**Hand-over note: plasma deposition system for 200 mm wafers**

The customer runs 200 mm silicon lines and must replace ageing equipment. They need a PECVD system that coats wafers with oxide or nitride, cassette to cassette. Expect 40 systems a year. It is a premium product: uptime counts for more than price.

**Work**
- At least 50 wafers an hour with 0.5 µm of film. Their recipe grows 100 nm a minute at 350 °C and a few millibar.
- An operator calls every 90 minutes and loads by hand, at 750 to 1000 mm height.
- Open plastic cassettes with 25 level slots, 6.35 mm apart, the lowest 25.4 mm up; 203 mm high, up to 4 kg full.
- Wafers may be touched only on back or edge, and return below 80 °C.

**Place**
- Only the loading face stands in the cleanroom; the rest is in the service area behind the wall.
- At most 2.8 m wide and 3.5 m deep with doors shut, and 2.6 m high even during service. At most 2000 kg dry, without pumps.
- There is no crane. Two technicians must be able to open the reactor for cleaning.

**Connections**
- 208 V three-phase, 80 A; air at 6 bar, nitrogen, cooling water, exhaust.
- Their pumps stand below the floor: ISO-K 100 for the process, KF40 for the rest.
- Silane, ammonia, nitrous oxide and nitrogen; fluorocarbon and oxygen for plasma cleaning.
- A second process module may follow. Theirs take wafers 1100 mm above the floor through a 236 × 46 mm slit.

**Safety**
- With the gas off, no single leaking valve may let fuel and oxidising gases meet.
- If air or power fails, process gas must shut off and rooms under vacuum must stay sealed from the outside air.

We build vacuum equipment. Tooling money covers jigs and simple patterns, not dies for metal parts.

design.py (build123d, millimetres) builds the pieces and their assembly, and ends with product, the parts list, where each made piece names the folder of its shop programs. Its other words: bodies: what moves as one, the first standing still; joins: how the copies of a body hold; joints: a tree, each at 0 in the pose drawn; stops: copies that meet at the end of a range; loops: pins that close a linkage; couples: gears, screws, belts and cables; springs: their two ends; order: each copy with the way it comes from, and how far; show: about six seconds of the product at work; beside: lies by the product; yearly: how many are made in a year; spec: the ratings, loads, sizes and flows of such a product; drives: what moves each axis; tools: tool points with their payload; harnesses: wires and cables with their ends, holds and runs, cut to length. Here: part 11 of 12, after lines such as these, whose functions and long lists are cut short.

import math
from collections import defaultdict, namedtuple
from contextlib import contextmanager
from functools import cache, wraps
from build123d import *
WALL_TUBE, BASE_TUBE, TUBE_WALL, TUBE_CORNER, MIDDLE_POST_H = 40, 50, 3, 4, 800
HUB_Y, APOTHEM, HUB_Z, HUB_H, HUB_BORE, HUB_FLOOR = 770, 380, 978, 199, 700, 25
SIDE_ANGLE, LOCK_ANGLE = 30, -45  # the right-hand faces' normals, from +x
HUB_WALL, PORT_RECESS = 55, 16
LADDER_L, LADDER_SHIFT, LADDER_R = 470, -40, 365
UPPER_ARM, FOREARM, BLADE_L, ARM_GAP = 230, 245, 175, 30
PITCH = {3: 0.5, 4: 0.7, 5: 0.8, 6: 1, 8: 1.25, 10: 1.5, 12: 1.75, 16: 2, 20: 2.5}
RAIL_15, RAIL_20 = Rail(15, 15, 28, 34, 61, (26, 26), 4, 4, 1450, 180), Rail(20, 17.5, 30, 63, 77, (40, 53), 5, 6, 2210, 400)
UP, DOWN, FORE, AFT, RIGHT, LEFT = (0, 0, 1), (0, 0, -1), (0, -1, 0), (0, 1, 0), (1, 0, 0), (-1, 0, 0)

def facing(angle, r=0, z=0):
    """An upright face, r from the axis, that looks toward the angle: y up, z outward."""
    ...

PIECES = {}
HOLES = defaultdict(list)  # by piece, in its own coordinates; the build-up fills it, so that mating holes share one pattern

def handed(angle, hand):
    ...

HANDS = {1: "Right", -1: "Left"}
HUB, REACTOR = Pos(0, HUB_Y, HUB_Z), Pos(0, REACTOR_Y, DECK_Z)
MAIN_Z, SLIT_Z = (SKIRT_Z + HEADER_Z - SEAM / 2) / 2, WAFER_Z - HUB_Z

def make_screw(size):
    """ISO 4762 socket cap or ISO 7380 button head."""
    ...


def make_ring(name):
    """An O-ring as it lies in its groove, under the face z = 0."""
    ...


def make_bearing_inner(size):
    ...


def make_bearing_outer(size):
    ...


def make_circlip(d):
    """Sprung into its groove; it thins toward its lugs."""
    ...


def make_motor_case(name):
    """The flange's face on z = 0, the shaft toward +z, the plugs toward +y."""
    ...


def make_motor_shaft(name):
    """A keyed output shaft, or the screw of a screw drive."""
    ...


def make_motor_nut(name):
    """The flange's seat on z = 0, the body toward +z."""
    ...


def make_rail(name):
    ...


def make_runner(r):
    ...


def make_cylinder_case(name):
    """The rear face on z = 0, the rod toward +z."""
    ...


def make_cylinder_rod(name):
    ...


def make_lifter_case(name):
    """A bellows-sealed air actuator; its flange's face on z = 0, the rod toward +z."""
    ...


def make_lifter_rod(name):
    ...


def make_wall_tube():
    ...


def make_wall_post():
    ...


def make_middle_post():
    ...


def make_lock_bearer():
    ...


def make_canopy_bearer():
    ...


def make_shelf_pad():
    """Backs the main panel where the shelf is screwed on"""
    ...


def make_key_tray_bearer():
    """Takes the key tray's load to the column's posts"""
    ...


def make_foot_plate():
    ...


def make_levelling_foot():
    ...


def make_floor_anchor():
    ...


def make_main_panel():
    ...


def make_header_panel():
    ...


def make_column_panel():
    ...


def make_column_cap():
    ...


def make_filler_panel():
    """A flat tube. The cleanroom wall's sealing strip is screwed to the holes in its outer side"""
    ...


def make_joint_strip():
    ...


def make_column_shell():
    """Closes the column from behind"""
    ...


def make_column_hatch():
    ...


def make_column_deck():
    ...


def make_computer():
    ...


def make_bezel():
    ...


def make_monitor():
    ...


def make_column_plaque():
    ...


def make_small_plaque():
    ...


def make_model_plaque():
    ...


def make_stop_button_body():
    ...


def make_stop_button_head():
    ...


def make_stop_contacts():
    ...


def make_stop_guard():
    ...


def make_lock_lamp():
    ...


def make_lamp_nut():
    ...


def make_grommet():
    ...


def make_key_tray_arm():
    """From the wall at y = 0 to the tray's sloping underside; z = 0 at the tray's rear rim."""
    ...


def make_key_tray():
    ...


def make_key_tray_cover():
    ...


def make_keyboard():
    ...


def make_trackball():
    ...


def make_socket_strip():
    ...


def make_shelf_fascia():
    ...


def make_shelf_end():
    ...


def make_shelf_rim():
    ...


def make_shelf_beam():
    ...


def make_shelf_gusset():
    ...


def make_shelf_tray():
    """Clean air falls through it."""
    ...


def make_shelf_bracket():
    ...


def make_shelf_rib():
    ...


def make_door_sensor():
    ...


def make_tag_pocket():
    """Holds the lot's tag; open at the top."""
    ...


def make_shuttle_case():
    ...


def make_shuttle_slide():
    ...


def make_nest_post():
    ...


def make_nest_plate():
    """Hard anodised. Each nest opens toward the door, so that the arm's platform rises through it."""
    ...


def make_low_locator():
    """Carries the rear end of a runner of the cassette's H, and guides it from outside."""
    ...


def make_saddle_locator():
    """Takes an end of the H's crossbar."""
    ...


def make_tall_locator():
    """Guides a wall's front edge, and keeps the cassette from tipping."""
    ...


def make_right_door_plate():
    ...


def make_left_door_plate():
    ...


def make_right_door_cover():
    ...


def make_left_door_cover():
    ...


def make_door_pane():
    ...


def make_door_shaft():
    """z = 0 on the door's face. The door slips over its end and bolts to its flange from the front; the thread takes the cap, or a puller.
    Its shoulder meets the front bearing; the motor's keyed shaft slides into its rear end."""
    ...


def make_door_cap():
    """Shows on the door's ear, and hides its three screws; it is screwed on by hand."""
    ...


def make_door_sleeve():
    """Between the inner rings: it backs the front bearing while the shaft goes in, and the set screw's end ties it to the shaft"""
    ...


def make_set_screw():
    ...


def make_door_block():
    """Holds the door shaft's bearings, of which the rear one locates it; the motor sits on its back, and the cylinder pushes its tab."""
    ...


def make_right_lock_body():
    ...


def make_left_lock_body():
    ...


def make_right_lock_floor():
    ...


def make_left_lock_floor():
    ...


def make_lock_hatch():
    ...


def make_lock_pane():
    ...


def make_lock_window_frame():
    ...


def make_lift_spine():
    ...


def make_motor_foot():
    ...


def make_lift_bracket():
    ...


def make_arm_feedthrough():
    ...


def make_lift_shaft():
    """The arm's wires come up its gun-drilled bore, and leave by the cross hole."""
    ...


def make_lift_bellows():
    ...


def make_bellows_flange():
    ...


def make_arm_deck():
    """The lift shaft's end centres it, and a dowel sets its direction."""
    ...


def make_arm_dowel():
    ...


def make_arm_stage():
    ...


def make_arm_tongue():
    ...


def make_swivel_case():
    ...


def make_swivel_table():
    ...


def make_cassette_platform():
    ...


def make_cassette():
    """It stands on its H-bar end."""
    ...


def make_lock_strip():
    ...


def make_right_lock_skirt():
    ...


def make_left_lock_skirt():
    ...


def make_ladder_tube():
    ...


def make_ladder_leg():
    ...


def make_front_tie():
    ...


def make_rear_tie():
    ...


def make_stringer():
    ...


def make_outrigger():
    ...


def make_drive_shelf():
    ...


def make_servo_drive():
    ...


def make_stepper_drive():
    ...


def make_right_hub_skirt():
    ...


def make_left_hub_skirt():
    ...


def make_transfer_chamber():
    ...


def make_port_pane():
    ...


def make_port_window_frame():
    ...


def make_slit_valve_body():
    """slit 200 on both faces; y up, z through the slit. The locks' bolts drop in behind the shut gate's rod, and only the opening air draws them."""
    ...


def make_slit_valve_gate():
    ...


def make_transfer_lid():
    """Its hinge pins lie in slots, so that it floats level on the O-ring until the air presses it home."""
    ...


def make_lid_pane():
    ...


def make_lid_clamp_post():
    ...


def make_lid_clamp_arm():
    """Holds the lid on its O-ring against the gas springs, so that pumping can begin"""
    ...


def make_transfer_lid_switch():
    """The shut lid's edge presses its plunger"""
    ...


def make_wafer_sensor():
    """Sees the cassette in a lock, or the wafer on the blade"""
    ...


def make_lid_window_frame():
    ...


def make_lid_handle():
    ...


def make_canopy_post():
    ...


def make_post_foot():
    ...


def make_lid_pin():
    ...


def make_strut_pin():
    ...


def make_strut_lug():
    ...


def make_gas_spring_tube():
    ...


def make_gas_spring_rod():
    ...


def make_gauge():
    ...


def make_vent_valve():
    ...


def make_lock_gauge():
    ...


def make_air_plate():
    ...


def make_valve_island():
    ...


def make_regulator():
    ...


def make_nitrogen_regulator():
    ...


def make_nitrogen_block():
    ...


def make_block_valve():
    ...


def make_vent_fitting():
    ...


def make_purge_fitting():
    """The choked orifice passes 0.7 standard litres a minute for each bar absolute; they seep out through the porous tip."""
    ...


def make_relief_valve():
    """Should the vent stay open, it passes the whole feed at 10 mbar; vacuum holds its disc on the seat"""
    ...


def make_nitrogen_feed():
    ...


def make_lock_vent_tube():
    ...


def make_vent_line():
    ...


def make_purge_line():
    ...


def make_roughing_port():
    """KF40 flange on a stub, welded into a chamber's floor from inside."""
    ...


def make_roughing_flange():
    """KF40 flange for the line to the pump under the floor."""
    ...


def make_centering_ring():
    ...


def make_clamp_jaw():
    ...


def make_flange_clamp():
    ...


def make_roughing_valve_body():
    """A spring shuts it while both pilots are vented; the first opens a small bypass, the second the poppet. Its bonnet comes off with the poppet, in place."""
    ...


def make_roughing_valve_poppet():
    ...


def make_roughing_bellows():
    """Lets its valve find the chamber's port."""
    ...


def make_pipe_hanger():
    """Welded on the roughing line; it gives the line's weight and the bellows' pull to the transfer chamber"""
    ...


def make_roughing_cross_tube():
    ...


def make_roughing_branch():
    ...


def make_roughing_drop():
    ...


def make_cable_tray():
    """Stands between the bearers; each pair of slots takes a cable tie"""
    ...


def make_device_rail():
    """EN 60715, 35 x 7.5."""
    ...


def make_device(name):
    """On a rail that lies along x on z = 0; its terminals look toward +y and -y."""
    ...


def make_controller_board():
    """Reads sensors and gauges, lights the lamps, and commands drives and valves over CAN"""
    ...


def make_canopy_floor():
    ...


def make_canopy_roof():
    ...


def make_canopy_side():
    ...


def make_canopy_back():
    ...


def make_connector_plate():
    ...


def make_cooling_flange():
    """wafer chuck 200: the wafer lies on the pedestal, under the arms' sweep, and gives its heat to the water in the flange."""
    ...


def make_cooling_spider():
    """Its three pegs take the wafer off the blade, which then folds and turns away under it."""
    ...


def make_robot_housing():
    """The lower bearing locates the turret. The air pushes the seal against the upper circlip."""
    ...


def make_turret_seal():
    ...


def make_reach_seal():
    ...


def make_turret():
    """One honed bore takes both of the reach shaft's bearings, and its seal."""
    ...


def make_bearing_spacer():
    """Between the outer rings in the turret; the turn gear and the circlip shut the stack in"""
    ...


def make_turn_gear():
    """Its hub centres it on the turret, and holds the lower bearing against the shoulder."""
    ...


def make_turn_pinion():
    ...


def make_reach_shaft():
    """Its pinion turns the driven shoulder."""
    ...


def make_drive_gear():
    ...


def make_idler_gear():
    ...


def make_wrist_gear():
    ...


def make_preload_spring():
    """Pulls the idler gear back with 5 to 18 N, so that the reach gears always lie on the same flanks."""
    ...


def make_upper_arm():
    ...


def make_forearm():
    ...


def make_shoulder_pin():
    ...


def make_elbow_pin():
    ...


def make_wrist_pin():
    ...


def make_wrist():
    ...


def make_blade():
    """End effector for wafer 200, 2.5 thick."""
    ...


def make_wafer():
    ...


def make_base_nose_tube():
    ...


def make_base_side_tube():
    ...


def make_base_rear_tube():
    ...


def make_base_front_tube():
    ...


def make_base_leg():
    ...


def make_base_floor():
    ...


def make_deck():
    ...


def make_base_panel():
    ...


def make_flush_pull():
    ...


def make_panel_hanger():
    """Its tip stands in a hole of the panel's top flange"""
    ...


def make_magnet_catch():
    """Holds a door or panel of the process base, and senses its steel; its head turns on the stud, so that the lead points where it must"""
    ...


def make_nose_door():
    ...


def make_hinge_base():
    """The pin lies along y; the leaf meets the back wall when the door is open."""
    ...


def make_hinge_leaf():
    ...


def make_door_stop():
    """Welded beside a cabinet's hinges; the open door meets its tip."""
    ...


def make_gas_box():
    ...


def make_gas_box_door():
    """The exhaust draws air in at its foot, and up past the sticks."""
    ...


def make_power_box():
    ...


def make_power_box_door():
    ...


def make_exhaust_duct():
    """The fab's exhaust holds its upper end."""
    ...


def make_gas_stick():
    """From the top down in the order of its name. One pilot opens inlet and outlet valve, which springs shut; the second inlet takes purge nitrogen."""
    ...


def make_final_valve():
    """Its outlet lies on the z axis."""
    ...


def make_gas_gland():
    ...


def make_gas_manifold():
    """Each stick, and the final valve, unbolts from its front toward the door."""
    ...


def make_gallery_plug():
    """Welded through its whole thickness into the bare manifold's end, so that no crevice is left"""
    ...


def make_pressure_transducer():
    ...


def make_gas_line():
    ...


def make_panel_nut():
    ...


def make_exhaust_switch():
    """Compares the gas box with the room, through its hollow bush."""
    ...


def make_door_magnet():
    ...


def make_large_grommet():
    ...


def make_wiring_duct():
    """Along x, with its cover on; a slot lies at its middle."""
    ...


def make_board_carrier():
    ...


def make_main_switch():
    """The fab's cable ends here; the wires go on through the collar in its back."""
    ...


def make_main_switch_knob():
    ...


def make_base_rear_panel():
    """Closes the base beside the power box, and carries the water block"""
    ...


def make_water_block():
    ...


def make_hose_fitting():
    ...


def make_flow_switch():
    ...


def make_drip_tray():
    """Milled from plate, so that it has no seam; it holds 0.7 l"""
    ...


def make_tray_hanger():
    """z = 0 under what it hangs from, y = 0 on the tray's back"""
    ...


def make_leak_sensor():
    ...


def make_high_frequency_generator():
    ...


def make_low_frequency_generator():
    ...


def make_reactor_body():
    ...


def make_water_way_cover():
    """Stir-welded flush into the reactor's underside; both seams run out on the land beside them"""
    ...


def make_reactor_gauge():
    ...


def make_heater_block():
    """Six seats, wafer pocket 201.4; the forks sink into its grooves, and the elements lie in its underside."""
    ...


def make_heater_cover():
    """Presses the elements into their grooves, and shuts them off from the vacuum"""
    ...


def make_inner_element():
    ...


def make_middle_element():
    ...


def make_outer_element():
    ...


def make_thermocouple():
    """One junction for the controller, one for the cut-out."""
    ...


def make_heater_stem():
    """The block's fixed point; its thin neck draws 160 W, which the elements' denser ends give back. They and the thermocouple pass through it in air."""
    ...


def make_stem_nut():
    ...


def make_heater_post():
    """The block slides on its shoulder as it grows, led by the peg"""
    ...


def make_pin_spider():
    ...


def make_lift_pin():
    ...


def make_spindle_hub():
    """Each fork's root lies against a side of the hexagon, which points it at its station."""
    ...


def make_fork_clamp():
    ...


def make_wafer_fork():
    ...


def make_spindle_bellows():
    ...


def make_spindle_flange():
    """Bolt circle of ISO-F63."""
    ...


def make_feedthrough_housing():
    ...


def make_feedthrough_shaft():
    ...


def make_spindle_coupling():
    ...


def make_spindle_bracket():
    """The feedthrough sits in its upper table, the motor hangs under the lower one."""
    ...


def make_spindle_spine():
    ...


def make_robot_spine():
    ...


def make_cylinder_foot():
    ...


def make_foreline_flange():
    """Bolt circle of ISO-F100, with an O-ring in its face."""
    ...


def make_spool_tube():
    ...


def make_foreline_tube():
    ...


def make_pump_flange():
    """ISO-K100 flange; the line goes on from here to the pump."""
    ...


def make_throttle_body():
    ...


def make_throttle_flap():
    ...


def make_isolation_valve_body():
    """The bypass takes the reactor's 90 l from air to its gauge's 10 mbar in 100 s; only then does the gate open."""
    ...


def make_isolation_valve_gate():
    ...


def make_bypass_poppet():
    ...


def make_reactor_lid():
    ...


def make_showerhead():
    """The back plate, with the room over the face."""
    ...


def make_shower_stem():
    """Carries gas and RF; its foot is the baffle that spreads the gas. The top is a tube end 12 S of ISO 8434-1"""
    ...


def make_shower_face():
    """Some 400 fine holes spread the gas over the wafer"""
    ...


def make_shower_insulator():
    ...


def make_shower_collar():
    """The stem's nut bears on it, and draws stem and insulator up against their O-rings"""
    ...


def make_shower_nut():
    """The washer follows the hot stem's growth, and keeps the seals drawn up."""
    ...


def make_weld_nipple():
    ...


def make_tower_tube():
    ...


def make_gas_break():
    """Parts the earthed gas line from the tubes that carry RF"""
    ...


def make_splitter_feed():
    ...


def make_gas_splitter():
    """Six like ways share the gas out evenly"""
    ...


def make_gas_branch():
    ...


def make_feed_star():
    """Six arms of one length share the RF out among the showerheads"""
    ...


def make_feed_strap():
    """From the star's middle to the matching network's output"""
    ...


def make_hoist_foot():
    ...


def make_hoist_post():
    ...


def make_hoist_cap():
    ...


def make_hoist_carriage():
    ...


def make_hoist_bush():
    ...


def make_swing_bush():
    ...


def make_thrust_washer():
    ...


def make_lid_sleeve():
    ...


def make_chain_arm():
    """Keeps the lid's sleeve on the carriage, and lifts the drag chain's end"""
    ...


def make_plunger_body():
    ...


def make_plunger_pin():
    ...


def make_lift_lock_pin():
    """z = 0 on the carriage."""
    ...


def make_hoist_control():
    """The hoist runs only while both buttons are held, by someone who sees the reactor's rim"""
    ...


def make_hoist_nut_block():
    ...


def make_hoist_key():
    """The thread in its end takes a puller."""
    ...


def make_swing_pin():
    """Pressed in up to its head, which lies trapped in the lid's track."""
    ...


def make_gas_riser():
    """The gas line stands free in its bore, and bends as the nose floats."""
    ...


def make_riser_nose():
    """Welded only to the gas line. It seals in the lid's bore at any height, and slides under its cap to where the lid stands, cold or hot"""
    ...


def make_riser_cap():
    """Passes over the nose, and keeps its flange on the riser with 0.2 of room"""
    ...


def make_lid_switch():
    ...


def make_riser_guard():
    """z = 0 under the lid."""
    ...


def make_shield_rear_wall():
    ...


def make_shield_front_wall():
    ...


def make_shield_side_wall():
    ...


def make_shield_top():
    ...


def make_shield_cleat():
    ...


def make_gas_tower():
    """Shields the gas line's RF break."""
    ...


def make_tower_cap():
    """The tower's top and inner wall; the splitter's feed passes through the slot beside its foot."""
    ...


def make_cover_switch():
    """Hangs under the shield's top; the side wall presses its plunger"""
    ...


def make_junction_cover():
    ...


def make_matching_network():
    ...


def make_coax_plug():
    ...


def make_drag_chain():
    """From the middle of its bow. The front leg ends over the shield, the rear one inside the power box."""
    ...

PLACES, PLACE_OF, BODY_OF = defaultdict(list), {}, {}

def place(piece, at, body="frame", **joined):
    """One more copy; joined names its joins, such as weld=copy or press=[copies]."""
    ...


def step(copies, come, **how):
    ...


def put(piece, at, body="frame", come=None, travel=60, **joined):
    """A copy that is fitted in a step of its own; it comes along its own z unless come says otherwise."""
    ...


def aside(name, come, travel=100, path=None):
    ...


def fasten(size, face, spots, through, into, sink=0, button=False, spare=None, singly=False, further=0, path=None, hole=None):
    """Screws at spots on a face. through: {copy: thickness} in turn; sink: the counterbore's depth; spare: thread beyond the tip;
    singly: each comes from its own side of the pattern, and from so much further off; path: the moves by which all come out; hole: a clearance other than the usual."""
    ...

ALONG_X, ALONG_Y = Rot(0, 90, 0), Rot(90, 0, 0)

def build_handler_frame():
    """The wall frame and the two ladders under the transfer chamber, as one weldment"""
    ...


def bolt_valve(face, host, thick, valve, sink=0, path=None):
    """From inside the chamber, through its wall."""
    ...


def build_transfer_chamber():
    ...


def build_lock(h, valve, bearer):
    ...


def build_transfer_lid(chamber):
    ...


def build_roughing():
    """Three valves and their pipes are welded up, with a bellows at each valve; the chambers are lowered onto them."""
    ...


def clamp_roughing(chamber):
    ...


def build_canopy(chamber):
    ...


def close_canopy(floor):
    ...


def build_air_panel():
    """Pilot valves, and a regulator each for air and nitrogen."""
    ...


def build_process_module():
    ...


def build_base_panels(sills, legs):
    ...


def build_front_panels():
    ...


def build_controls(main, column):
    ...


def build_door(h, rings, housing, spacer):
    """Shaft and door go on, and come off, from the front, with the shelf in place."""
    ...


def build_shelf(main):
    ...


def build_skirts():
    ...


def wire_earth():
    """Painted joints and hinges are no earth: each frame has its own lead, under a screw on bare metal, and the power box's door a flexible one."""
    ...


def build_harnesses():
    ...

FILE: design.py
def build():
    build_handler_frame()
    build_roughing()
    with aside("transfer module", UP, 420):
        chamber, valves = build_transfer_chamber()
    for k, h in enumerate(HANDS, 1):
        side = HUB * facing(handed(SIDE_ANGLE, h), LADDER_R) * Pos(h * LADDER_SHIFT, 0)
        fasten("M10x25", side * Pos(0, -BASE_TUBE) * ALONG_Y, [(-150, 0), (150, 0)], {f"Ladder tube-{2 * k}": BASE_TUBE}, chamber, sink=BASE_TUBE - TUBE_WALL)
    seats = {h: build_lock(h, valves[HANDS[h].lower()], f"Lock bearer-{k}") for k, h in enumerate(HANDS, 1)}
    clamp_roughing(chamber)
    with aside("process module", AFT):
        valve, sills, legs = build_process_module()
    bolt_valve(HUB * facing(90, APOTHEM, SLIT_Z), chamber, HUB_WALL, valve, path=[[0, -68, 0], [0, 0, 200]])
    step([place("Wafer", PLACE_OF["Blade-1"] * Pos(BLADE_L, 0), "wrist", rests="Blade-1")], None, path=[[0, 0, 5], [0, -20, 0], [0, 0, 100]])
    build_transfer_lid(chamber)
    build_air_panel()
    canopy = build_canopy(chamber)
    main, column = build_front_panels()
    build_controls(main, column)
    build_shelf(main)
    for h in HANDS:
        build_door(h, *seats[h])
    build_harnesses()
    close_canopy(canopy)
    build_skirts()
    build_base_panels(sills, legs)
    wire_earth()
    put("Socket strip", Pos(-46, -62, 0), come=FORE)
    for name, holes in HOLES.items():  # tapped holes, as planned
        tapped = [{"male": False, "d": h.d, "pitch": PITCH[h.d], "from": list(h.at), "to": list(Vector(h.at) + Vector(h.along) * h.depth)} for h in holes if h.kind == "tapped"]
        if tapped:
            PIECES[name]["threads"] = PIECES[name].get("threads", []) + tapped


build()

if __name__ == "__main__":
    assembly = Compound(children=[
        *[at * make_wall_tube() for at in PLACES["Wall tube"]],  # Wall tube
        *[at * make_wall_post() for at in PLACES["Wall post"]],  # Wall post
        *[at * make_middle_post() for at in PLACES["Middle post"]],  # Middle post
        *[at * make_canopy_bearer() for at in PLACES["Canopy bearer"]],  # Canopy bearer
        *[at * make_lock_bearer() for at in PLACES["Lock bearer"]],  # Lock bearer
        *[at * make_shelf_pad() for at in PLACES["Shelf pad"]],  # Shelf pad
        *[at * make_outrigger() for at in PLACES["Outrigger"]],  # Outrigger
        *[at * make_key_tray_bearer() for at in PLACES["Key tray bearer"]],  # Key tray bearer
        *[at * make_cable_tray() for at in PLACES["Cable tray"]],  # Cable tray
        *[at * make_stringer() for at in PLACES["Stringer"]],  # Stringer
        *[at * make_front_tie() for at in PLACES["Front tie"]],  # Front tie
        *[at * make_foot_plate() for at in PLACES["Foot plate"]],  # Foot plate
        *[at * make_ladder_tube() for at in PLACES["Ladder tube"]],  # Ladder tube
        *[at * make_ladder_leg() for at in PLACES["Ladder leg"]],  # Ladder leg
        *[at * make_floor_anchor() for at in PLACES["Floor anchor"]],  # Floor anchor
        *[at * make_rear_tie() for at in PLACES["Rear tie"]],  # Rear tie
        *[at * make_drive_shelf() for at in PLACES["Drive shelf"]],  # Drive shelf
        *[at * make_levelling_foot() for at in PLACES["Levelling foot"]],  # Levelling foot
        *[at * make_servo_drive() for at in PLACES["Servo drive"]],  # Servo drive
        *[at * make_stepper_drive() for at in PLACES["Stepper drive"]],  # Stepper drive
        *[at * make_valve_island() for at in PLACES["Valve island"]],  # Valve island
        *[at * make_roughing_cross_tube() for at in PLACES["Roughing cross tube"]],  # Roughing cross tube
        *[at * make_roughing_branch() for at in PLACES["Roughing branch"]],  # Roughing branch
        *[at * make_roughing_drop() for at in PLACES["Roughing drop"]],  # Roughing drop
        *[at * make_pipe_hanger() for at in PLACES["Pipe hanger"]],  # Pipe hanger
        *[at * make_roughing_flange() for at in PLACES["Roughing flange"]],  # Roughing flange
        *[at * make_roughing_bellows() for at in PLACES["Roughing bellows"]],  # Roughing bellows
        *[at * make_roughing_valve_body() for at in PLACES["Roughing valve body"]],  # Roughing valve body
        *[at * make_roughing_valve_poppet() for at in PLACES["Roughing valve poppet"]],  # Roughing valve poppet
        *[at * make_centering_ring() for at in PLACES["Centering ring"]],  # Centering ring
        *[at * make_transfer_chamber() for at in PLACES["Transfer chamber"]],  # Transfer chamber
        *[at * make_roughing_port() for at in PLACES["Roughing port"]],  # Roughing port
        *[at * make_port_pane() for at in PLACES["Port pane"]],  # Port pane
        *[at * make_port_window_frame() for at in PLACES["Port window frame"]],  # Port window frame
        *[at * make_slit_valve_body() for at in PLACES["Slit valve body"]],  # Slit valve body
        *[at * make_slit_valve_gate() for at in PLACES["Slit valve gate"]],  # Slit valve gate
        *[at * make_cooling_flange() for at in PLACES["Cooling flange"]],  # Cooling flange
        *[at * make_cooling_spider() for at in PLACES["Cooling spider"]],  # Cooling spider
        *[at * make_wafer_sensor() for at in PLACES["Wafer sensor"]],  # Wafer sensor
        *[at * make_robot_housing() for at in PLACES["Robot housing"]],  # Robot housing
        *[at * make_turret_seal() for at in PLACES["Turret seal"]],  # Turret seal
        *[at * make_turret() for at in PLACES["Turret"]],  # Turret
        *[at * make_bearing_spacer() for at in PLACES["Bearing spacer"]],  # Bearing spacer
        *[at * make_reach_seal() for at in PLACES["Reach seal"]],  # Reach seal
        *[at * make_reach_shaft() for at in PLACES["Reach shaft"]],  # Reach shaft
        *[at * make_shoulder_pin() for at in PLACES["Shoulder pin"]],  # Shoulder pin
        *[at * make_turn_gear() for at in PLACES["Turn gear"]],  # Turn gear
        *[at * make_robot_spine() for at in PLACES["Robot spine"]],  # Robot spine
        *[at * make_motor_foot() for at in PLACES["Motor foot"]],  # Motor foot
        *[at * make_turn_pinion() for at in PLACES["Turn pinion"]],  # Turn pinion
        *[at * make_set_screw() for at in PLACES["Set screw"]],  # Set screw
        *[at * make_upper_arm() for at in PLACES["Upper arm"]],  # Upper arm
        *[at * make_drive_gear() for at in PLACES["Drive gear"]],  # Drive gear
        *[at * make_elbow_pin() for at in PLACES["Elbow pin"]],  # Elbow pin
        *[at * make_forearm() for at in PLACES["Forearm"]],  # Forearm
        *[at * make_wrist_gear() for at in PLACES["Wrist gear"]],  # Wrist gear
        *[at * make_idler_gear() for at in PLACES["Idler gear"]],  # Idler gear
        *[at * make_preload_spring() for at in PLACES["Preload spring"]],  # Preload spring
        *[at * make_wrist() for at in PLACES["Wrist"]],  # Wrist
        *[at * make_wrist_pin() for at in PLACES["Wrist pin"]],  # Wrist pin
        *[at * make_blade() for at in PLACES["Blade"]],  # Blade
        *[at * make_right_lock_floor() for at in PLACES["Right lock floor"]],  # Right lock floor
        *[at * make_lift_shaft() for at in PLACES["Lift shaft"]],  # Lift shaft
        *[at * make_arm_feedthrough() for at in PLACES["Arm feedthrough"]],  # Arm feedthrough
        *[at * make_lift_bellows() for at in PLACES["Lift bellows"]],  # Lift bellows
        *[at * make_bellows_flange() for at in PLACES["Bellows flange"]],  # Bellows flange
        *[at * make_lift_spine() for at in PLACES["Lift spine"]],  # Lift spine
        *[at * make_lift_bracket() for at in PLACES["Lift bracket"]],  # Lift bracket
        *[at * make_arm_deck() for at in PLACES["Arm deck"]],  # Arm deck
        *[at * make_arm_dowel() for at in PLACES["Arm dowel"]],  # Arm dowel
        *[at * make_arm_stage() for at in PLACES["Arm stage"]],  # Arm stage
        *[at * make_arm_tongue() for at in PLACES["Arm tongue"]],  # Arm tongue
        *[at * make_swivel_case() for at in PLACES["Swivel case"]],  # Swivel case
        *[at * make_swivel_table() for at in PLACES["Swivel table"]],  # Swivel table
        *[at * make_cassette_platform() for at in PLACES["Cassette platform"]],  # Cassette platform
        *[at * make_right_lock_body() for at in PLACES["Right lock body"]],  # Right lock body
        *[at * make_lock_pane() for at in PLACES["Lock pane"]],  # Lock pane
        *[at * make_lock_window_frame() for at in PLACES["Lock window frame"]],  # Lock window frame
        *[at * make_lock_hatch() for at in PLACES["Lock hatch"]],  # Lock hatch
        *[at * make_vent_valve() for at in PLACES["Vent valve"]],  # Vent valve
        *[at * make_lock_gauge() for at in PLACES["Lock gauge"]],  # Lock gauge
        *[at * make_door_block() for at in PLACES["Door block"]],  # Door block
        *[at * make_door_sleeve() for at in PLACES["Door sleeve"]],  # Door sleeve
        *[at * make_left_lock_floor() for at in PLACES["Left lock floor"]],  # Left lock floor
        *[at * make_left_lock_body() for at in PLACES["Left lock body"]],  # Left lock body
        *[at * make_cassette() for at in PLACES["Cassette"]],  # Cassette
        *[at * make_clamp_jaw() for at in PLACES["Clamp jaw"]],  # Clamp jaw
        *[at * make_flange_clamp() for at in PLACES["Flange clamp"]],  # Flange clamp
        *[at * make_base_nose_tube() for at in PLACES["Base nose tube"]],  # Base nose tube
        *[at * make_base_side_tube() for at in PLACES["Base side tube"]],  # Base side tube
        *[at * make_base_rear_tube() for at in PLACES["Base rear tube"]],  # Base rear tube
        *[at * make_base_front_tube() for at in PLACES["Base front tube"]],  # Base front tube
        *[at * make_base_leg() for at in PLACES["Base leg"]],  # Base leg
        *[at * make_panel_hanger() for at in PLACES["Panel hanger"]],  # Panel hanger
        *[at * make_base_floor() for at in PLACES["Base floor"]],  # Base floor
        *[at * make_base_rear_panel() for at in PLACES["Base rear panel"]],  # Base rear panel
        *[at * make_water_block() for at in PLACES["Water block"]],  # Water block
        *[at * make_flow_switch() for at in PLACES["Flow switch"]],  # Flow switch
        *[at * make_drip_tray() for at in PLACES["Drip tray"]],  # Drip tray
        *[at * make_tray_hanger() for at in PLACES["Tray hanger"]],  # Tray hanger
        *[at * make_leak_sensor() for at in PLACES["Leak sensor"]],  # Leak sensor
        *[at * make_hose_fitting() for at in PLACES["Hose fitting"]],  # Hose fitting
        *[at * make_high_frequency_generator() for at in PLACES["High frequency generator"]],  # High frequency generator
        *[at * make_low_frequency_generator() for at in PLACES["Low frequency generator"]],  # Low frequency generator
        *[at * make_coax_plug() for at in PLACES["Coax plug"]],  # Coax plug
        *[at * make_deck() for at in PLACES["Deck"]],  # Deck
        *[at * make_reactor_body() for at in PLACES["Reactor body"]],  # Reactor body
        *[at * make_water_way_cover() for at in PLACES["Water way cover"]],  # Water way cover
        *[at * make_pin_spider() for at in PLACES["Pin spider"]],  # Pin spider
        *[at * make_lift_pin() for at in PLACES["Lift pin"]],  # Lift pin
        *[at * make_heater_post() for at in PLACES["Heater post"]],  # Heater post
        *[at * make_heater_block() for at in PLACES["Heater block"]],  # Heater block
        *[at * make_inner_element() for at in PLACES["Inner element"]],  # Inner element
        *[at * make_middle_element() for at in PLACES["Middle element"]],  # Middle element
        *[at * make_outer_element() for at in PLACES["Outer element"]],  # Outer element
        *[at * make_heater_cover() for at in PLACES["Heater cover"]],  # Heater cover
        *[at * make_heater_stem() for at in PLACES["Heater stem"]],  # Heater stem
        *[at * make_thermocouple() for at in PLACES["Thermocouple"]],  # Thermocouple
        *[at * make_stem_nut() for at in PLACES["Stem nut"]],  # Stem nut
        *[at * make_spindle_spine() for at in PLACES["Spindle spine"]],  # Spindle spine
        *[at * make_spindle_bracket() for at in PLACES["Spindle bracket"]],  # Spindle bracket
        *[at * make_spindle_coupling() for at in PLACES["Spindle coupling"]],  # Spindle coupling
        *[at * make_cylinder_foot() for at in PLACES["Cylinder foot"]],  # Cylinder foot
        *[at * make_feedthrough_housing() for at in PLACES["Feedthrough housing"]],  # Feedthrough housing
        *[at * make_feedthrough_shaft() for at in PLACES["Feedthrough shaft"]],  # Feedthrough shaft
        *[at * make_spindle_flange() for at in PLACES["Spindle flange"]],  # Spindle flange
        *[at * make_spindle_bellows() for at in PLACES["Spindle bellows"]],  # Spindle bellows
        *[at * make_spindle_hub() for at in PLACES["Spindle hub"]],  # Spindle hub
        *[at * make_wafer_fork() for at in PLACES["Wafer fork"]],  # Wafer fork
        *[at * make_fork_clamp() for at in PLACES["Fork clamp"]],  # Fork clamp
        *[at * make_reactor_gauge() for at in PLACES["Reactor gauge"]],  # Reactor gauge
        *[at * make_hoist_foot() for at in PLACES["Hoist foot"]],  # Hoist foot
        *[at * make_hoist_post() for at in PLACES["Hoist post"]],  # Hoist post
        *[at * make_gas_riser() for at in PLACES["Gas riser"]],  # Gas riser
        *[at * make_riser_nose() for at in PLACES["Riser nose"]],  # Riser nose
        *[at * make_riser_cap() for at in PLACES["Riser cap"]],  # Riser cap
        *[at * make_gas_line() for at in PLACES["Gas line"]],  # Gas line
        *[at * make_gas_gland() for at in PLACES["Gas gland"]],  # Gas gland
        *[at * make_lid_switch() for at in PLACES["Lid switch"]],  # Lid switch
        *[at * make_hoist_nut_block() for at in PLACES["Hoist nut block"]],  # Hoist nut block
        *[at * make_hoist_carriage() for at in PLACES["Hoist carriage"]],  # Hoist carriage
        *[at * make_hoist_bush() for at in PLACES["Hoist bush"]],  # Hoist bush
        *[at * make_swing_pin() for at in PLACES["Swing pin"]],  # Swing pin
        *[at * make_hoist_key() for at in PLACES["Hoist key"]],  # Hoist key
        *[at * make_thrust_washer() for at in PLACES["Thrust washer"]],  # Thrust washer
        *[at * make_isolation_valve_body() for at in PLACES["Isolation valve body"]],  # Isolation valve body
        *[at * make_isolation_valve_gate() for at in PLACES["Isolation valve gate"]],  # Isolation valve gate
        *[at * make_bypass_poppet() for at in PLACES["Bypass poppet"]],  # Bypass poppet
        *[at * make_throttle_body() for at in PLACES["Throttle body"]],  # Throttle body
        *[at * make_throttle_flap() for at in PLACES["Throttle flap"]],  # Throttle flap
        *[at * make_spool_tube() for at in PLACES["Spool tube"]],  # Spool tube
        *[at * make_foreline_flange() for at in PLACES["Foreline flange"]],  # Foreline flange
        *[at * make_foreline_tube() for at in PLACES["Foreline tube"]],  # Foreline tube
        *[at * make_pump_flange() for at in PLACES["Pump flange"]],  # Pump flange
        *[at * make_gas_box() for at in PLACES["Gas box"]],  # Gas box
        *[at * make_exhaust_duct() for at in PLACES["Exhaust duct"]],  # Exhaust duct
        *[at * make_large_grommet() for at in PLACES["Large grommet"]],  # Large grommet
        *[at * make_exhaust_switch() for at in PLACES["Exhaust switch"]],  # Exhaust switch
        *[at * make_panel_nut() for at in PLACES["Panel nut"]],  # Panel nut
        *[at * make_final_valve() for at in PLACES["Final valve"]],  # Final valve
        *[at * make_gas_manifold() for at in PLACES["Gas manifold"]],  # Gas manifold
        *[at * make_gallery_plug() for at in PLACES["Gallery plug"]],  # Gallery plug
        *[at * make_gas_stick() for at in PLACES["Gas stick"]],  # Gas stick
        *[at * make_pressure_transducer() for at in PLACES["Pressure transducer"]],  # Pressure transducer
        *[at * make_door_magnet() for at in PLACES["Door magnet"]],  # Door magnet
        *[at * make_reactor_lid() for at in PLACES["Reactor lid"]],  # Reactor lid
        *[at * make_lid_sleeve() for at in PLACES["Lid sleeve"]],  # Lid sleeve
        *[at * make_swing_bush() for at in PLACES["Swing bush"]],  # Swing bush
        *[at * make_shower_collar() for at in PLACES["Shower collar"]],  # Shower collar
        *[at * make_feed_star() for at in PLACES["Feed star"]],  # Feed star
        *[at * make_feed_strap() for at in PLACES["Feed strap"]],  # Feed strap
        *[at * make_showerhead() for at in PLACES["Showerhead"]],  # Showerhead
        *[at * make_shower_stem() for at in PLACES["Shower stem"]],  # Shower stem
        *[at * make_shower_face() for at in PLACES["Shower face"]],  # Shower face
        *[at * make_shower_insulator() for at in PLACES["Shower insulator"]],  # Shower insulator
        *[at * make_shower_nut() for at in PLACES["Shower nut"]],  # Shower nut
        *[at * make_riser_guard() for at in PLACES["Riser guard"]],  # Riser guard
        *[at * make_vent_fitting() for at in PLACES["Vent fitting"]],  # Vent fitting
        *[at * make_gas_break() for at in PLACES["Gas break"]],  # Gas break
        *[at * make_tower_tube() for at in PLACES["Tower tube"]],  # Tower tube
        *[at * make_splitter_feed() for at in PLACES["Splitter feed"]],  # Splitter feed
        *[at * make_gas_splitter() for at in PLACES["Gas splitter"]],  # Gas splitter
        *[at * make_gas_branch() for at in PLACES["Gas branch"]],  # Gas branch
        *[at * make_weld_nipple() for at in PLACES["Weld nipple"]],  # Weld nipple
        *[at * make_gas_tower() for at in PLACES["Gas tower"]],  # Gas tower
        *[at * make_tower_cap() for at in PLACES["Tower cap"]],  # Tower cap
        *[at * make_shield_rear_wall() for at in PLACES["Shield rear wall"]],  # Shield rear wall
        *[at * make_shield_front_wall() for at in PLACES["Shield front wall"]],  # Shield front wall
        *[at * make_shield_cleat() for at in PLACES["Shield cleat"]],  # Shield cleat
        *[at * make_shield_top() for at in PLACES["Shield top"]],  # Shield top
        *[at * make_cover_switch() for at in PLACES["Cover switch"]],  # Cover switch
        *[at * make_matching_network() for at in PLACES["Matching network"]],  # Matching network
        *[at * make_shield_side_wall() for at in PLACES["Shield side wall"]],  # Shield side wall
        *[at * make_junction_cover() for at in PLACES["Junction cover"]],  # Junction cover
        *[at * make_chain_arm() for at in PLACES["Chain arm"]],  # Chain arm
        *[at * make_plunger_body() for at in PLACES["Plunger body"]],  # Plunger body
        *[at * make_plunger_pin() for at in PLACES["Plunger pin"]],  # Plunger pin
        *[at * make_lift_lock_pin() for at in PLACES["Lift lock pin"]],  # Lift lock pin
        *[at * make_hoist_control() for at in PLACES["Hoist control"]],  # Hoist control
        *[at * make_hoist_cap() for at in PLACES["Hoist cap"]],  # Hoist cap
        *[at * make_power_box() for at in PLACES["Power box"]],  # Power box
        *[at * make_main_switch() for at in PLACES["Main switch"]],  # Main switch
        *[at * make_main_switch_knob() for at in PLACES["Main switch knob"]],  # Main switch knob
        *[at * make_stop_button_body() for at in PLACES["Stop button body"]],  # Stop button body
        *[at * make_stop_button_head() for at in PLACES["Stop button head"]],  # Stop button head
        *[at * make_stop_contacts() for at in PLACES["Stop contacts"]],  # Stop contacts
        *[at * make_device_rail() for at in PLACES["Device rail"]],  # Device rail
        *[at * make_board_carrier() for at in PLACES["Board carrier"]],  # Board carrier
        *[at * make_controller_board() for at in PLACES["Controller board"]],  # Controller board
        *[at * make_wiring_duct() for at in PLACES["Wiring duct"]],  # Wiring duct
        *[at * make_drag_chain() for at in PLACES["Drag chain"]],  # Drag chain
        *[at * make_wafer() for at in PLACES["Wafer"]],  # Wafer
        *[at * make_gauge() for at in PLACES["Gauge"]],  # Gauge
        *[at * make_transfer_lid() for at in PLACES["Transfer lid"]],  # Transfer lid
        *[at * make_lid_pane() for at in PLACES["Lid pane"]],  # Lid pane
        *[at * make_lid_window_frame() for at in PLACES["Lid window frame"]],  # Lid window frame
        *[at * make_lid_handle() for at in PLACES["Lid handle"]],  # Lid handle
        *[at * make_post_foot() for at in PLACES["Post foot"]],  # Post foot
        *[at * make_canopy_post() for at in PLACES["Canopy post"]],  # Canopy post
        *[at * make_lid_pin() for at in PLACES["Lid pin"]],  # Lid pin
        *[at * make_strut_lug() for at in PLACES["Strut lug"]],  # Strut lug
        *[at * make_gas_spring_tube() for at in PLACES["Gas spring tube"]],  # Gas spring tube
        *[at * make_gas_spring_rod() for at in PLACES["Gas spring rod"]],  # Gas spring rod
        *[at * make_strut_pin() for at in PLACES["Strut pin"]],  # Strut pin
        *[at * make_transfer_lid_switch() for at in PLACES["Transfer lid switch"]],  # Transfer lid switch
        *[at * make_lid_clamp_post() for at in PLACES["Lid clamp post"]],  # Lid clamp post
        *[at * make_lid_clamp_arm() for at in PLACES["Lid clamp arm"]],  # Lid clamp arm
        *[at * make_air_plate() for at in PLACES["Air plate"]],  # Air plate
        *[at * make_nitrogen_regulator() for at in PLACES["Nitrogen regulator"]],  # Nitrogen regulator
        *[at * make_regulator() for at in PLACES["Regulator"]],  # Regulator
        *[at * make_canopy_floor() for at in PLACES["Canopy floor"]],  # Canopy floor
        *[at * make_purge_fitting() for at in PLACES["Purge fitting"]],  # Purge fitting
        *[at * make_relief_valve() for at in PLACES["Relief valve"]],  # Relief valve
        *[at * make_nitrogen_block() for at in PLACES["Nitrogen block"]],  # Nitrogen block
        *[at * make_vent_line() for at in PLACES["Vent line"]],  # Vent line
        *[at * make_purge_line() for at in PLACES["Purge line"]],  # Purge line
        *[at * make_lock_vent_tube() for at in PLACES["Lock vent tube"]],  # Lock vent tube
        *[at * make_nitrogen_feed() for at in PLACES["Nitrogen feed"]],  # Nitrogen feed
        *[at * make_block_valve() for at in PLACES["Block valve"]],  # Block valve
        *[at * make_grommet() for at in PLACES["Grommet"]],  # Grommet
        *[at * make_main_panel() for at in PLACES["Main panel"]],  # Main panel
        *[at * make_header_panel() for at in PLACES["Header panel"]],  # Header panel
        *[at * make_column_panel() for at in PLACES["Column panel"]],  # Column panel
        *[at * make_column_cap() for at in PLACES["Column cap"]],  # Column cap
        *[at * make_filler_panel() for at in PLACES["Filler panel"]],  # Filler panel
        *[at * make_joint_strip() for at in PLACES["Joint strip"]],  # Joint strip
        *[at * make_column_plaque() for at in PLACES["Column plaque"]],  # Column plaque
        *[at * make_small_plaque() for at in PLACES["Small plaque"]],  # Small plaque
        *[at * make_model_plaque() for at in PLACES["Model plaque"]],  # Model plaque
        *[at * make_stop_guard() for at in PLACES["Stop guard"]],  # Stop guard
        *[at * make_lock_lamp() for at in PLACES["Lock lamp"]],  # Lock lamp
        *[at * make_lamp_nut() for at in PLACES["Lamp nut"]],  # Lamp nut
        *[at * make_bezel() for at in PLACES["Bezel"]],  # Bezel
        *[at * make_monitor() for at in PLACES["Monitor"]],  # Monitor
        *[at * make_key_tray() for at in PLACES["Key tray"]],  # Key tray
        *[at * make_key_tray_arm() for at in PLACES["Key tray arm"]],  # Key tray arm
        *[at * make_key_tray_cover() for at in PLACES["Key tray cover"]],  # Key tray cover
        *[at * make_keyboard() for at in PLACES["Keyboard"]],  # Keyboard
        *[at * make_trackball() for at in PLACES["Trackball"]],  # Trackball
        *[at * make_column_shell() for at in PLACES["Column shell"]],  # Column shell
        *[at * make_column_deck() for at in PLACES["Column deck"]],  # Column deck
        *[at * make_computer() for at in PLACES["Computer"]],  # Computer
        *[at * make_right_door_plate() for at in PLACES["Right door plate"]],  # Right door plate
        *[at * make_door_pane() for at in PLACES["Door pane"]],  # Door pane
        *[at * make_right_door_cover() for at in PLACES["Right door cover"]],  # Right door cover
        *[at * make_door_shaft() for at in PLACES["Door shaft"]],  # Door shaft
        *[at * make_door_cap() for at in PLACES["Door cap"]],  # Door cap
        *[at * make_left_door_plate() for at in PLACES["Left door plate"]],  # Left door plate
        *[at * make_left_door_cover() for at in PLACES["Left door cover"]],  # Left door cover
        *[at * make_shelf_beam() for at in PLACES["Shelf beam"]],  # Shelf beam
        *[at * make_shelf_end() for at in PLACES["Shelf end"]],  # Shelf end
        *[at * make_shelf_gusset() for at in PLACES["Shelf gusset"]],  # Shelf gusset
        *[at * make_shelf_tray() for at in PLACES["Shelf tray"]],  # Shelf tray
        *[at * make_shelf_rim() for at in PLACES["Shelf rim"]],  # Shelf rim
        *[at * make_shelf_rib() for at in PLACES["Shelf rib"]],  # Shelf rib
        *[at * make_shelf_bracket() for at in PLACES["Shelf bracket"]],  # Shelf bracket
        *[at * make_shelf_fascia() for at in PLACES["Shelf fascia"]],  # Shelf fascia

        *[at * make_door_sensor() for at in PLACES["Door sensor"]],  # Door sensor
        *[at * make_shuttle_case() for at in PLACES["Shuttle case"]],  # Shuttle case
        *[at * make_shuttle_slide() for at in PLACES["Shuttle slide"]],  # Shuttle slide
        *[at * make_nest_post() for at in PLACES["Nest post"]],  # Nest post
        *[at * make_nest_plate() for at in PLACES["Nest plate"]],  # Nest plate
        *[at * make_low_locator() for at in PLACES["Low locator"]],  # Low locator
        *[at * make_saddle_locator() for at in PLACES["Saddle locator"]],  # Saddle locator
        *[at * make_tall_locator() for at in PLACES["Tall locator"]],  # Tall locator
        *[at * make_tag_pocket() for at in PLACES["Tag pocket"]],  # Tag pocket
        *[at * make_canopy_side() for at in PLACES["Canopy side"]],  # Canopy side
        *[at * make_canopy_back() for at in PLACES["Canopy back"]],  # Canopy back
        *[at * make_canopy_roof() for at in PLACES["Canopy roof"]],  # Canopy roof
        *[at * make_connector_plate() for at in PLACES["Connector plate"]],  # Connector plate
        *[at * make_column_hatch() for at in PLACES["Column hatch"]],  # Column hatch
        *[at * make_right_hub_skirt() for at in PLACES["Right hub skirt"]],  # Right hub skirt
        *[at * make_lock_strip() for at in PLACES["Lock strip"]],  # Lock strip
        *[at * make_right_lock_skirt() for at in PLACES["Right lock skirt"]],  # Right lock skirt
        *[at * make_left_hub_skirt() for at in PLACES["Left hub skirt"]],  # Left hub skirt
        *[at * make_left_lock_skirt() for at in PLACES["Left lock skirt"]],  # Left lock skirt
        *[at * make_magnet_catch() for at in PLACES["Magnet catch"]],  # Magnet catch
        *[at * make_nose_door() for at in PLACES["Nose door"]],  # Nose door
        *[at * make_hinge_base() for at in PLACES["Hinge base"]],  # Hinge base
        *[at * make_hinge_leaf() for at in PLACES["Hinge leaf"]],  # Hinge leaf
        *[at * make_base_panel() for at in PLACES["Base panel"]],  # Base panel
        *[at * make_flush_pull() for at in PLACES["Flush pull"]],  # Flush pull
        *[at * make_gas_box_door() for at in PLACES["Gas box door"]],  # Gas box door
        *[at * make_door_stop() for at in PLACES["Door stop"]],  # Door stop
        *[at * make_power_box_door() for at in PLACES["Power box door"]],  # Power box door
        *[at * make_socket_strip() for at in PLACES["Socket strip"]],  # Socket strip
        *[at * make_ring("Port ring") for at in PLACES["Port ring"]],  # Port ring
        *[at * make_ring("Slit ring") for at in PLACES["Slit ring"]],  # Slit ring
        *[at * make_ring("Cooling ring") for at in PLACES["Cooling ring"]],  # Cooling ring
        *[at * make_ring("Small ring") for at in PLACES["Small ring"]],  # Small ring
        *[at * make_lifter_case("Cooling lifter") for at in PLACES["Cooling lifter case"]],  # Cooling lifter case
        *[at * make_lifter_rod("Cooling lifter") for at in PLACES["Cooling lifter rod"]],  # Cooling lifter rod
        *[at * make_ring("Large ring") for at in PLACES["Large ring"]],  # Large ring
        *[at * make_bearing_outer("6011") for at in PLACES["Bearing 6011 outer"]],  # Bearing 6011 outer
        *[at * make_bearing_inner("6011") for at in PLACES["Bearing 6011 inner"]],  # Bearing 6011 inner
        *[at * make_bearing_outer("6012") for at in PLACES["Bearing 6012 outer"]],  # Bearing 6012 outer
        *[at * make_bearing_inner("6012") for at in PLACES["Bearing 6012 inner"]],  # Bearing 6012 inner
        *[at * make_circlip(90) for at in PLACES["Circlip 90"]],  # Circlip 90
        *[at * make_circlip(95) for at in PLACES["Circlip 95"]],  # Circlip 95
        *[at * make_bearing_outer("6805") for at in PLACES["Bearing 6805 outer"]],  # Bearing 6805 outer
        *[at * make_bearing_inner("6805") for at in PLACES["Bearing 6805 inner"]],  # Bearing 6805 inner
        *[at * make_circlip(37) for at in PLACES["Circlip 37"]],  # Circlip 37
        *[at * make_circlip(25) for at in PLACES["Circlip 25"]],  # Circlip 25
        *[at * make_motor_case("Reach motor") for at in PLACES["Reach motor case"]],  # Reach motor case
        *[at * make_motor_shaft("Reach motor") for at in PLACES["Reach motor shaft"]],  # Reach motor shaft
        *[at * make_motor_case("Turn motor") for at in PLACES["Turn motor case"]],  # Turn motor case
        *[at * make_motor_shaft("Turn motor") for at in PLACES["Turn motor shaft"]],  # Turn motor shaft
        *[at * make_bearing_outer("3201") for at in PLACES["Bearing 3201 outer"]],  # Bearing 3201 outer
        *[at * make_bearing_inner("3201") for at in PLACES["Bearing 3201 inner"]],  # Bearing 3201 inner
        *[at * make_circlip(12) for at in PLACES["Circlip 12"]],  # Circlip 12
        *[at * make_bearing_outer("3800") for at in PLACES["Bearing 3800 outer"]],  # Bearing 3800 outer
        *[at * make_bearing_inner("3800") for at in PLACES["Bearing 3800 inner"]],  # Bearing 3800 inner
        *[at * make_circlip(10) for at in PLACES["Circlip 10"]],  # Circlip 10
        *[at * make_ring("Flange ring") for at in PLACES["Flange ring"]],  # Flange ring
        *[at * make_rail("Lift") for at in PLACES["Lift rail"]],  # Lift rail
        *[at * make_runner(RAIL_20) for at in PLACES["Runner 20"]],  # Runner 20
        *[at * make_motor_case("Lift motor") for at in PLACES["Lift motor case"]],  # Lift motor case
        *[at * make_motor_shaft("Lift motor") for at in PLACES["Lift motor shaft"]],  # Lift motor shaft
        *[at * make_motor_nut("Lift motor") for at in PLACES["Lift motor nut"]],  # Lift motor nut
        *[at * make_rail("Arm") for at in PLACES["Arm rail"]],  # Arm rail
        *[at * make_runner(RAIL_15) for at in PLACES["Runner 15"]],  # Runner 15
        *[at * make_motor_case("Arm motor") for at in PLACES["Arm motor case"]],  # Arm motor case
        *[at * make_motor_shaft("Arm motor") for at in PLACES["Arm motor shaft"]],  # Arm motor shaft
        *[at * make_motor_nut("Arm motor") for at in PLACES["Arm motor nut"]],  # Arm motor nut
        *[at * make_ring("Lock ring") for at in PLACES["Lock ring"]],  # Lock ring
        *[at * make_ring("Lock pane ring") for at in PLACES["Lock pane ring"]],  # Lock pane ring
        *[at * make_ring("Hatch ring") for at in PLACES["Hatch ring"]],  # Hatch ring
        *[at * make_rail("Short") for at in PLACES["Short rail"]],  # Short rail
        *[at * make_bearing_outer("6005") for at in PLACES["Bearing 6005 outer"]],  # Bearing 6005 outer
        *[at * make_bearing_inner("6005") for at in PLACES["Bearing 6005 inner"]],  # Bearing 6005 inner
        *[at * make_circlip(47) for at in PLACES["Circlip 47"]],  # Circlip 47
        *[at * make_motor_case("Door motor") for at in PLACES["Door motor case"]],  # Door motor case
        *[at * make_motor_shaft("Door motor") for at in PLACES["Door motor shaft"]],  # Door motor shaft
        *[at * make_cylinder_case("Door cylinder") for at in PLACES["Door cylinder case"]],  # Door cylinder case
        *[at * make_cylinder_rod("Door cylinder") for at in PLACES["Door cylinder rod"]],  # Door cylinder rod
        *[at * make_lifter_case("Pin lifter") for at in PLACES["Pin lifter case"]],  # Pin lifter case
        *[at * make_lifter_rod("Pin lifter") for at in PLACES["Pin lifter rod"]],  # Pin lifter rod
        *[at * make_ring("Insulator ring") for at in PLACES["Insulator ring"]],  # Insulator ring
        *[at * make_cylinder_case("Spindle cylinder") for at in PLACES["Spindle cylinder case"]],  # Spindle cylinder case
        *[at * make_cylinder_rod("Spindle cylinder") for at in PLACES["Spindle cylinder rod"]],  # Spindle cylinder rod
        *[at * make_motor_case("Hoist motor") for at in PLACES["Hoist motor case"]],  # Hoist motor case
        *[at * make_motor_shaft("Hoist motor") for at in PLACES["Hoist motor shaft"]],  # Hoist motor shaft
        *[at * make_motor_nut("Hoist motor") for at in PLACES["Hoist motor nut"]],  # Hoist motor nut
        *[at * make_ring("Reactor ring") for at in PLACES["Reactor ring"]],  # Reactor ring
        *[at * make_device("Breaker") for at in PLACES["Breaker"]],  # Breaker
        *[at * make_device("Load breaker") for at in PLACES["Load breaker"]],  # Load breaker
        *[at * make_device("Main contactor") for at in PLACES["Main contactor"]],  # Main contactor
        *[at * make_device("Distribution block") for at in PLACES["Distribution block"]],  # Distribution block
        *[at * make_device("Field terminals") for at in PLACES["Field terminals"]],  # Field terminals
        *[at * make_device("Heater relay") for at in PLACES["Heater relay"]],  # Heater relay
        *[at * make_device("Contactor") for at in PLACES["Contactor"]],  # Contactor
        *[at * make_device("Power supply") for at in PLACES["Power supply"]],  # Power supply
        *[at * make_device("Fuse unit") for at in PLACES["Fuse unit"]],  # Fuse unit
        *[at * make_device("Temperature controller") for at in PLACES["Temperature controller"]],  # Temperature controller
        *[at * make_device("Interlock controller") for at in PLACES["Interlock controller"]],  # Interlock controller
        *[at * make_ring("Transfer ring") for at in PLACES["Transfer ring"]],  # Transfer ring
        *[at * make_ring("Lid pane ring") for at in PLACES["Lid pane ring"]],  # Lid pane ring
        *[at * make_device("Safety relay") for at in PLACES["Safety relay"]],  # Safety relay
        *[at * make_device("Terminal row") for at in PLACES["Terminal row"]],  # Terminal row
        *[at * make_ring("Door pane ring") for at in PLACES["Door pane ring"]],  # Door pane ring
        *[at * make_ring("Doorway ring") for at in PLACES["Doorway ring"]],  # Doorway ring
        *[at * make_screw("ISO4762 M4x30") for at in PLACES["Cap screw M4x30"]],  # Cap screw M4x30
        *[at * make_screw("ISO7380 M4x20") for at in PLACES["Button screw M4x20"]],  # Button screw M4x20
        *[at * make_screw("ISO4762 M8x65") for at in PLACES["Cap screw M8x65"]],  # Cap screw M8x65
        *[at * make_screw("ISO4762 M6x16") for at in PLACES["Cap screw M6x16"]],  # Cap screw M6x16
        *[at * make_screw("ISO4762 M5x30") for at in PLACES["Cap screw M5x30"]],  # Cap screw M5x30
        *[at * make_screw("ISO4762 M8x35") for at in PLACES["Cap screw M8x35"]],  # Cap screw M8x35
        *[at * make_screw("ISO4762 M3x16") for at in PLACES["Cap screw M3x16"]],  # Cap screw M3x16
        *[at * make_screw("ISO4762 M5x16") for at in PLACES["Cap screw M5x16"]],  # Cap screw M5x16
        *[at * make_screw("ISO4762 M4x16") for at in PLACES["Cap screw M4x16"]],  # Cap screw M4x16
        *[at * make_screw("ISO7380 M4x8") for at in PLACES["Button screw M4x8"]],  # Button screw M4x8
        *[at * make_screw("ISO4762 M10x25") for at in PLACES["Cap screw M10x25"]],  # Cap screw M10x25
        *[at * make_screw("ISO4762 M6x25") for at in PLACES["Cap screw M6x25"]],  # Cap screw M6x25
        *[at * make_screw("ISO7380 M5x25") for at in PLACES["Button screw M5x25"]],  # Button screw M5x25
        *[at * make_screw("ISO4762 M8x25") for at in PLACES["Cap screw M8x25"]],  # Cap screw M8x25
        *[at * make_screw("ISO4762 M6x35") for at in PLACES["Cap screw M6x35"]],  # Cap screw M6x35
        *[at * make_screw("ISO4762 M6x80") for at in PLACES["Cap screw M6x80"]],  # Cap screw M6x80
        *[at * make_screw("ISO4762 M12x50") for at in PLACES["Cap screw M12x50"]],  # Cap screw M12x50
        *[at * make_screw("ISO7380 M5x10") for at in PLACES["Button screw M5x10"]],  # Button screw M5x10
        *[at * make_screw("ISO4762 M4x45") for at in PLACES["Cap screw M4x45"]],  # Cap screw M4x45
    ])
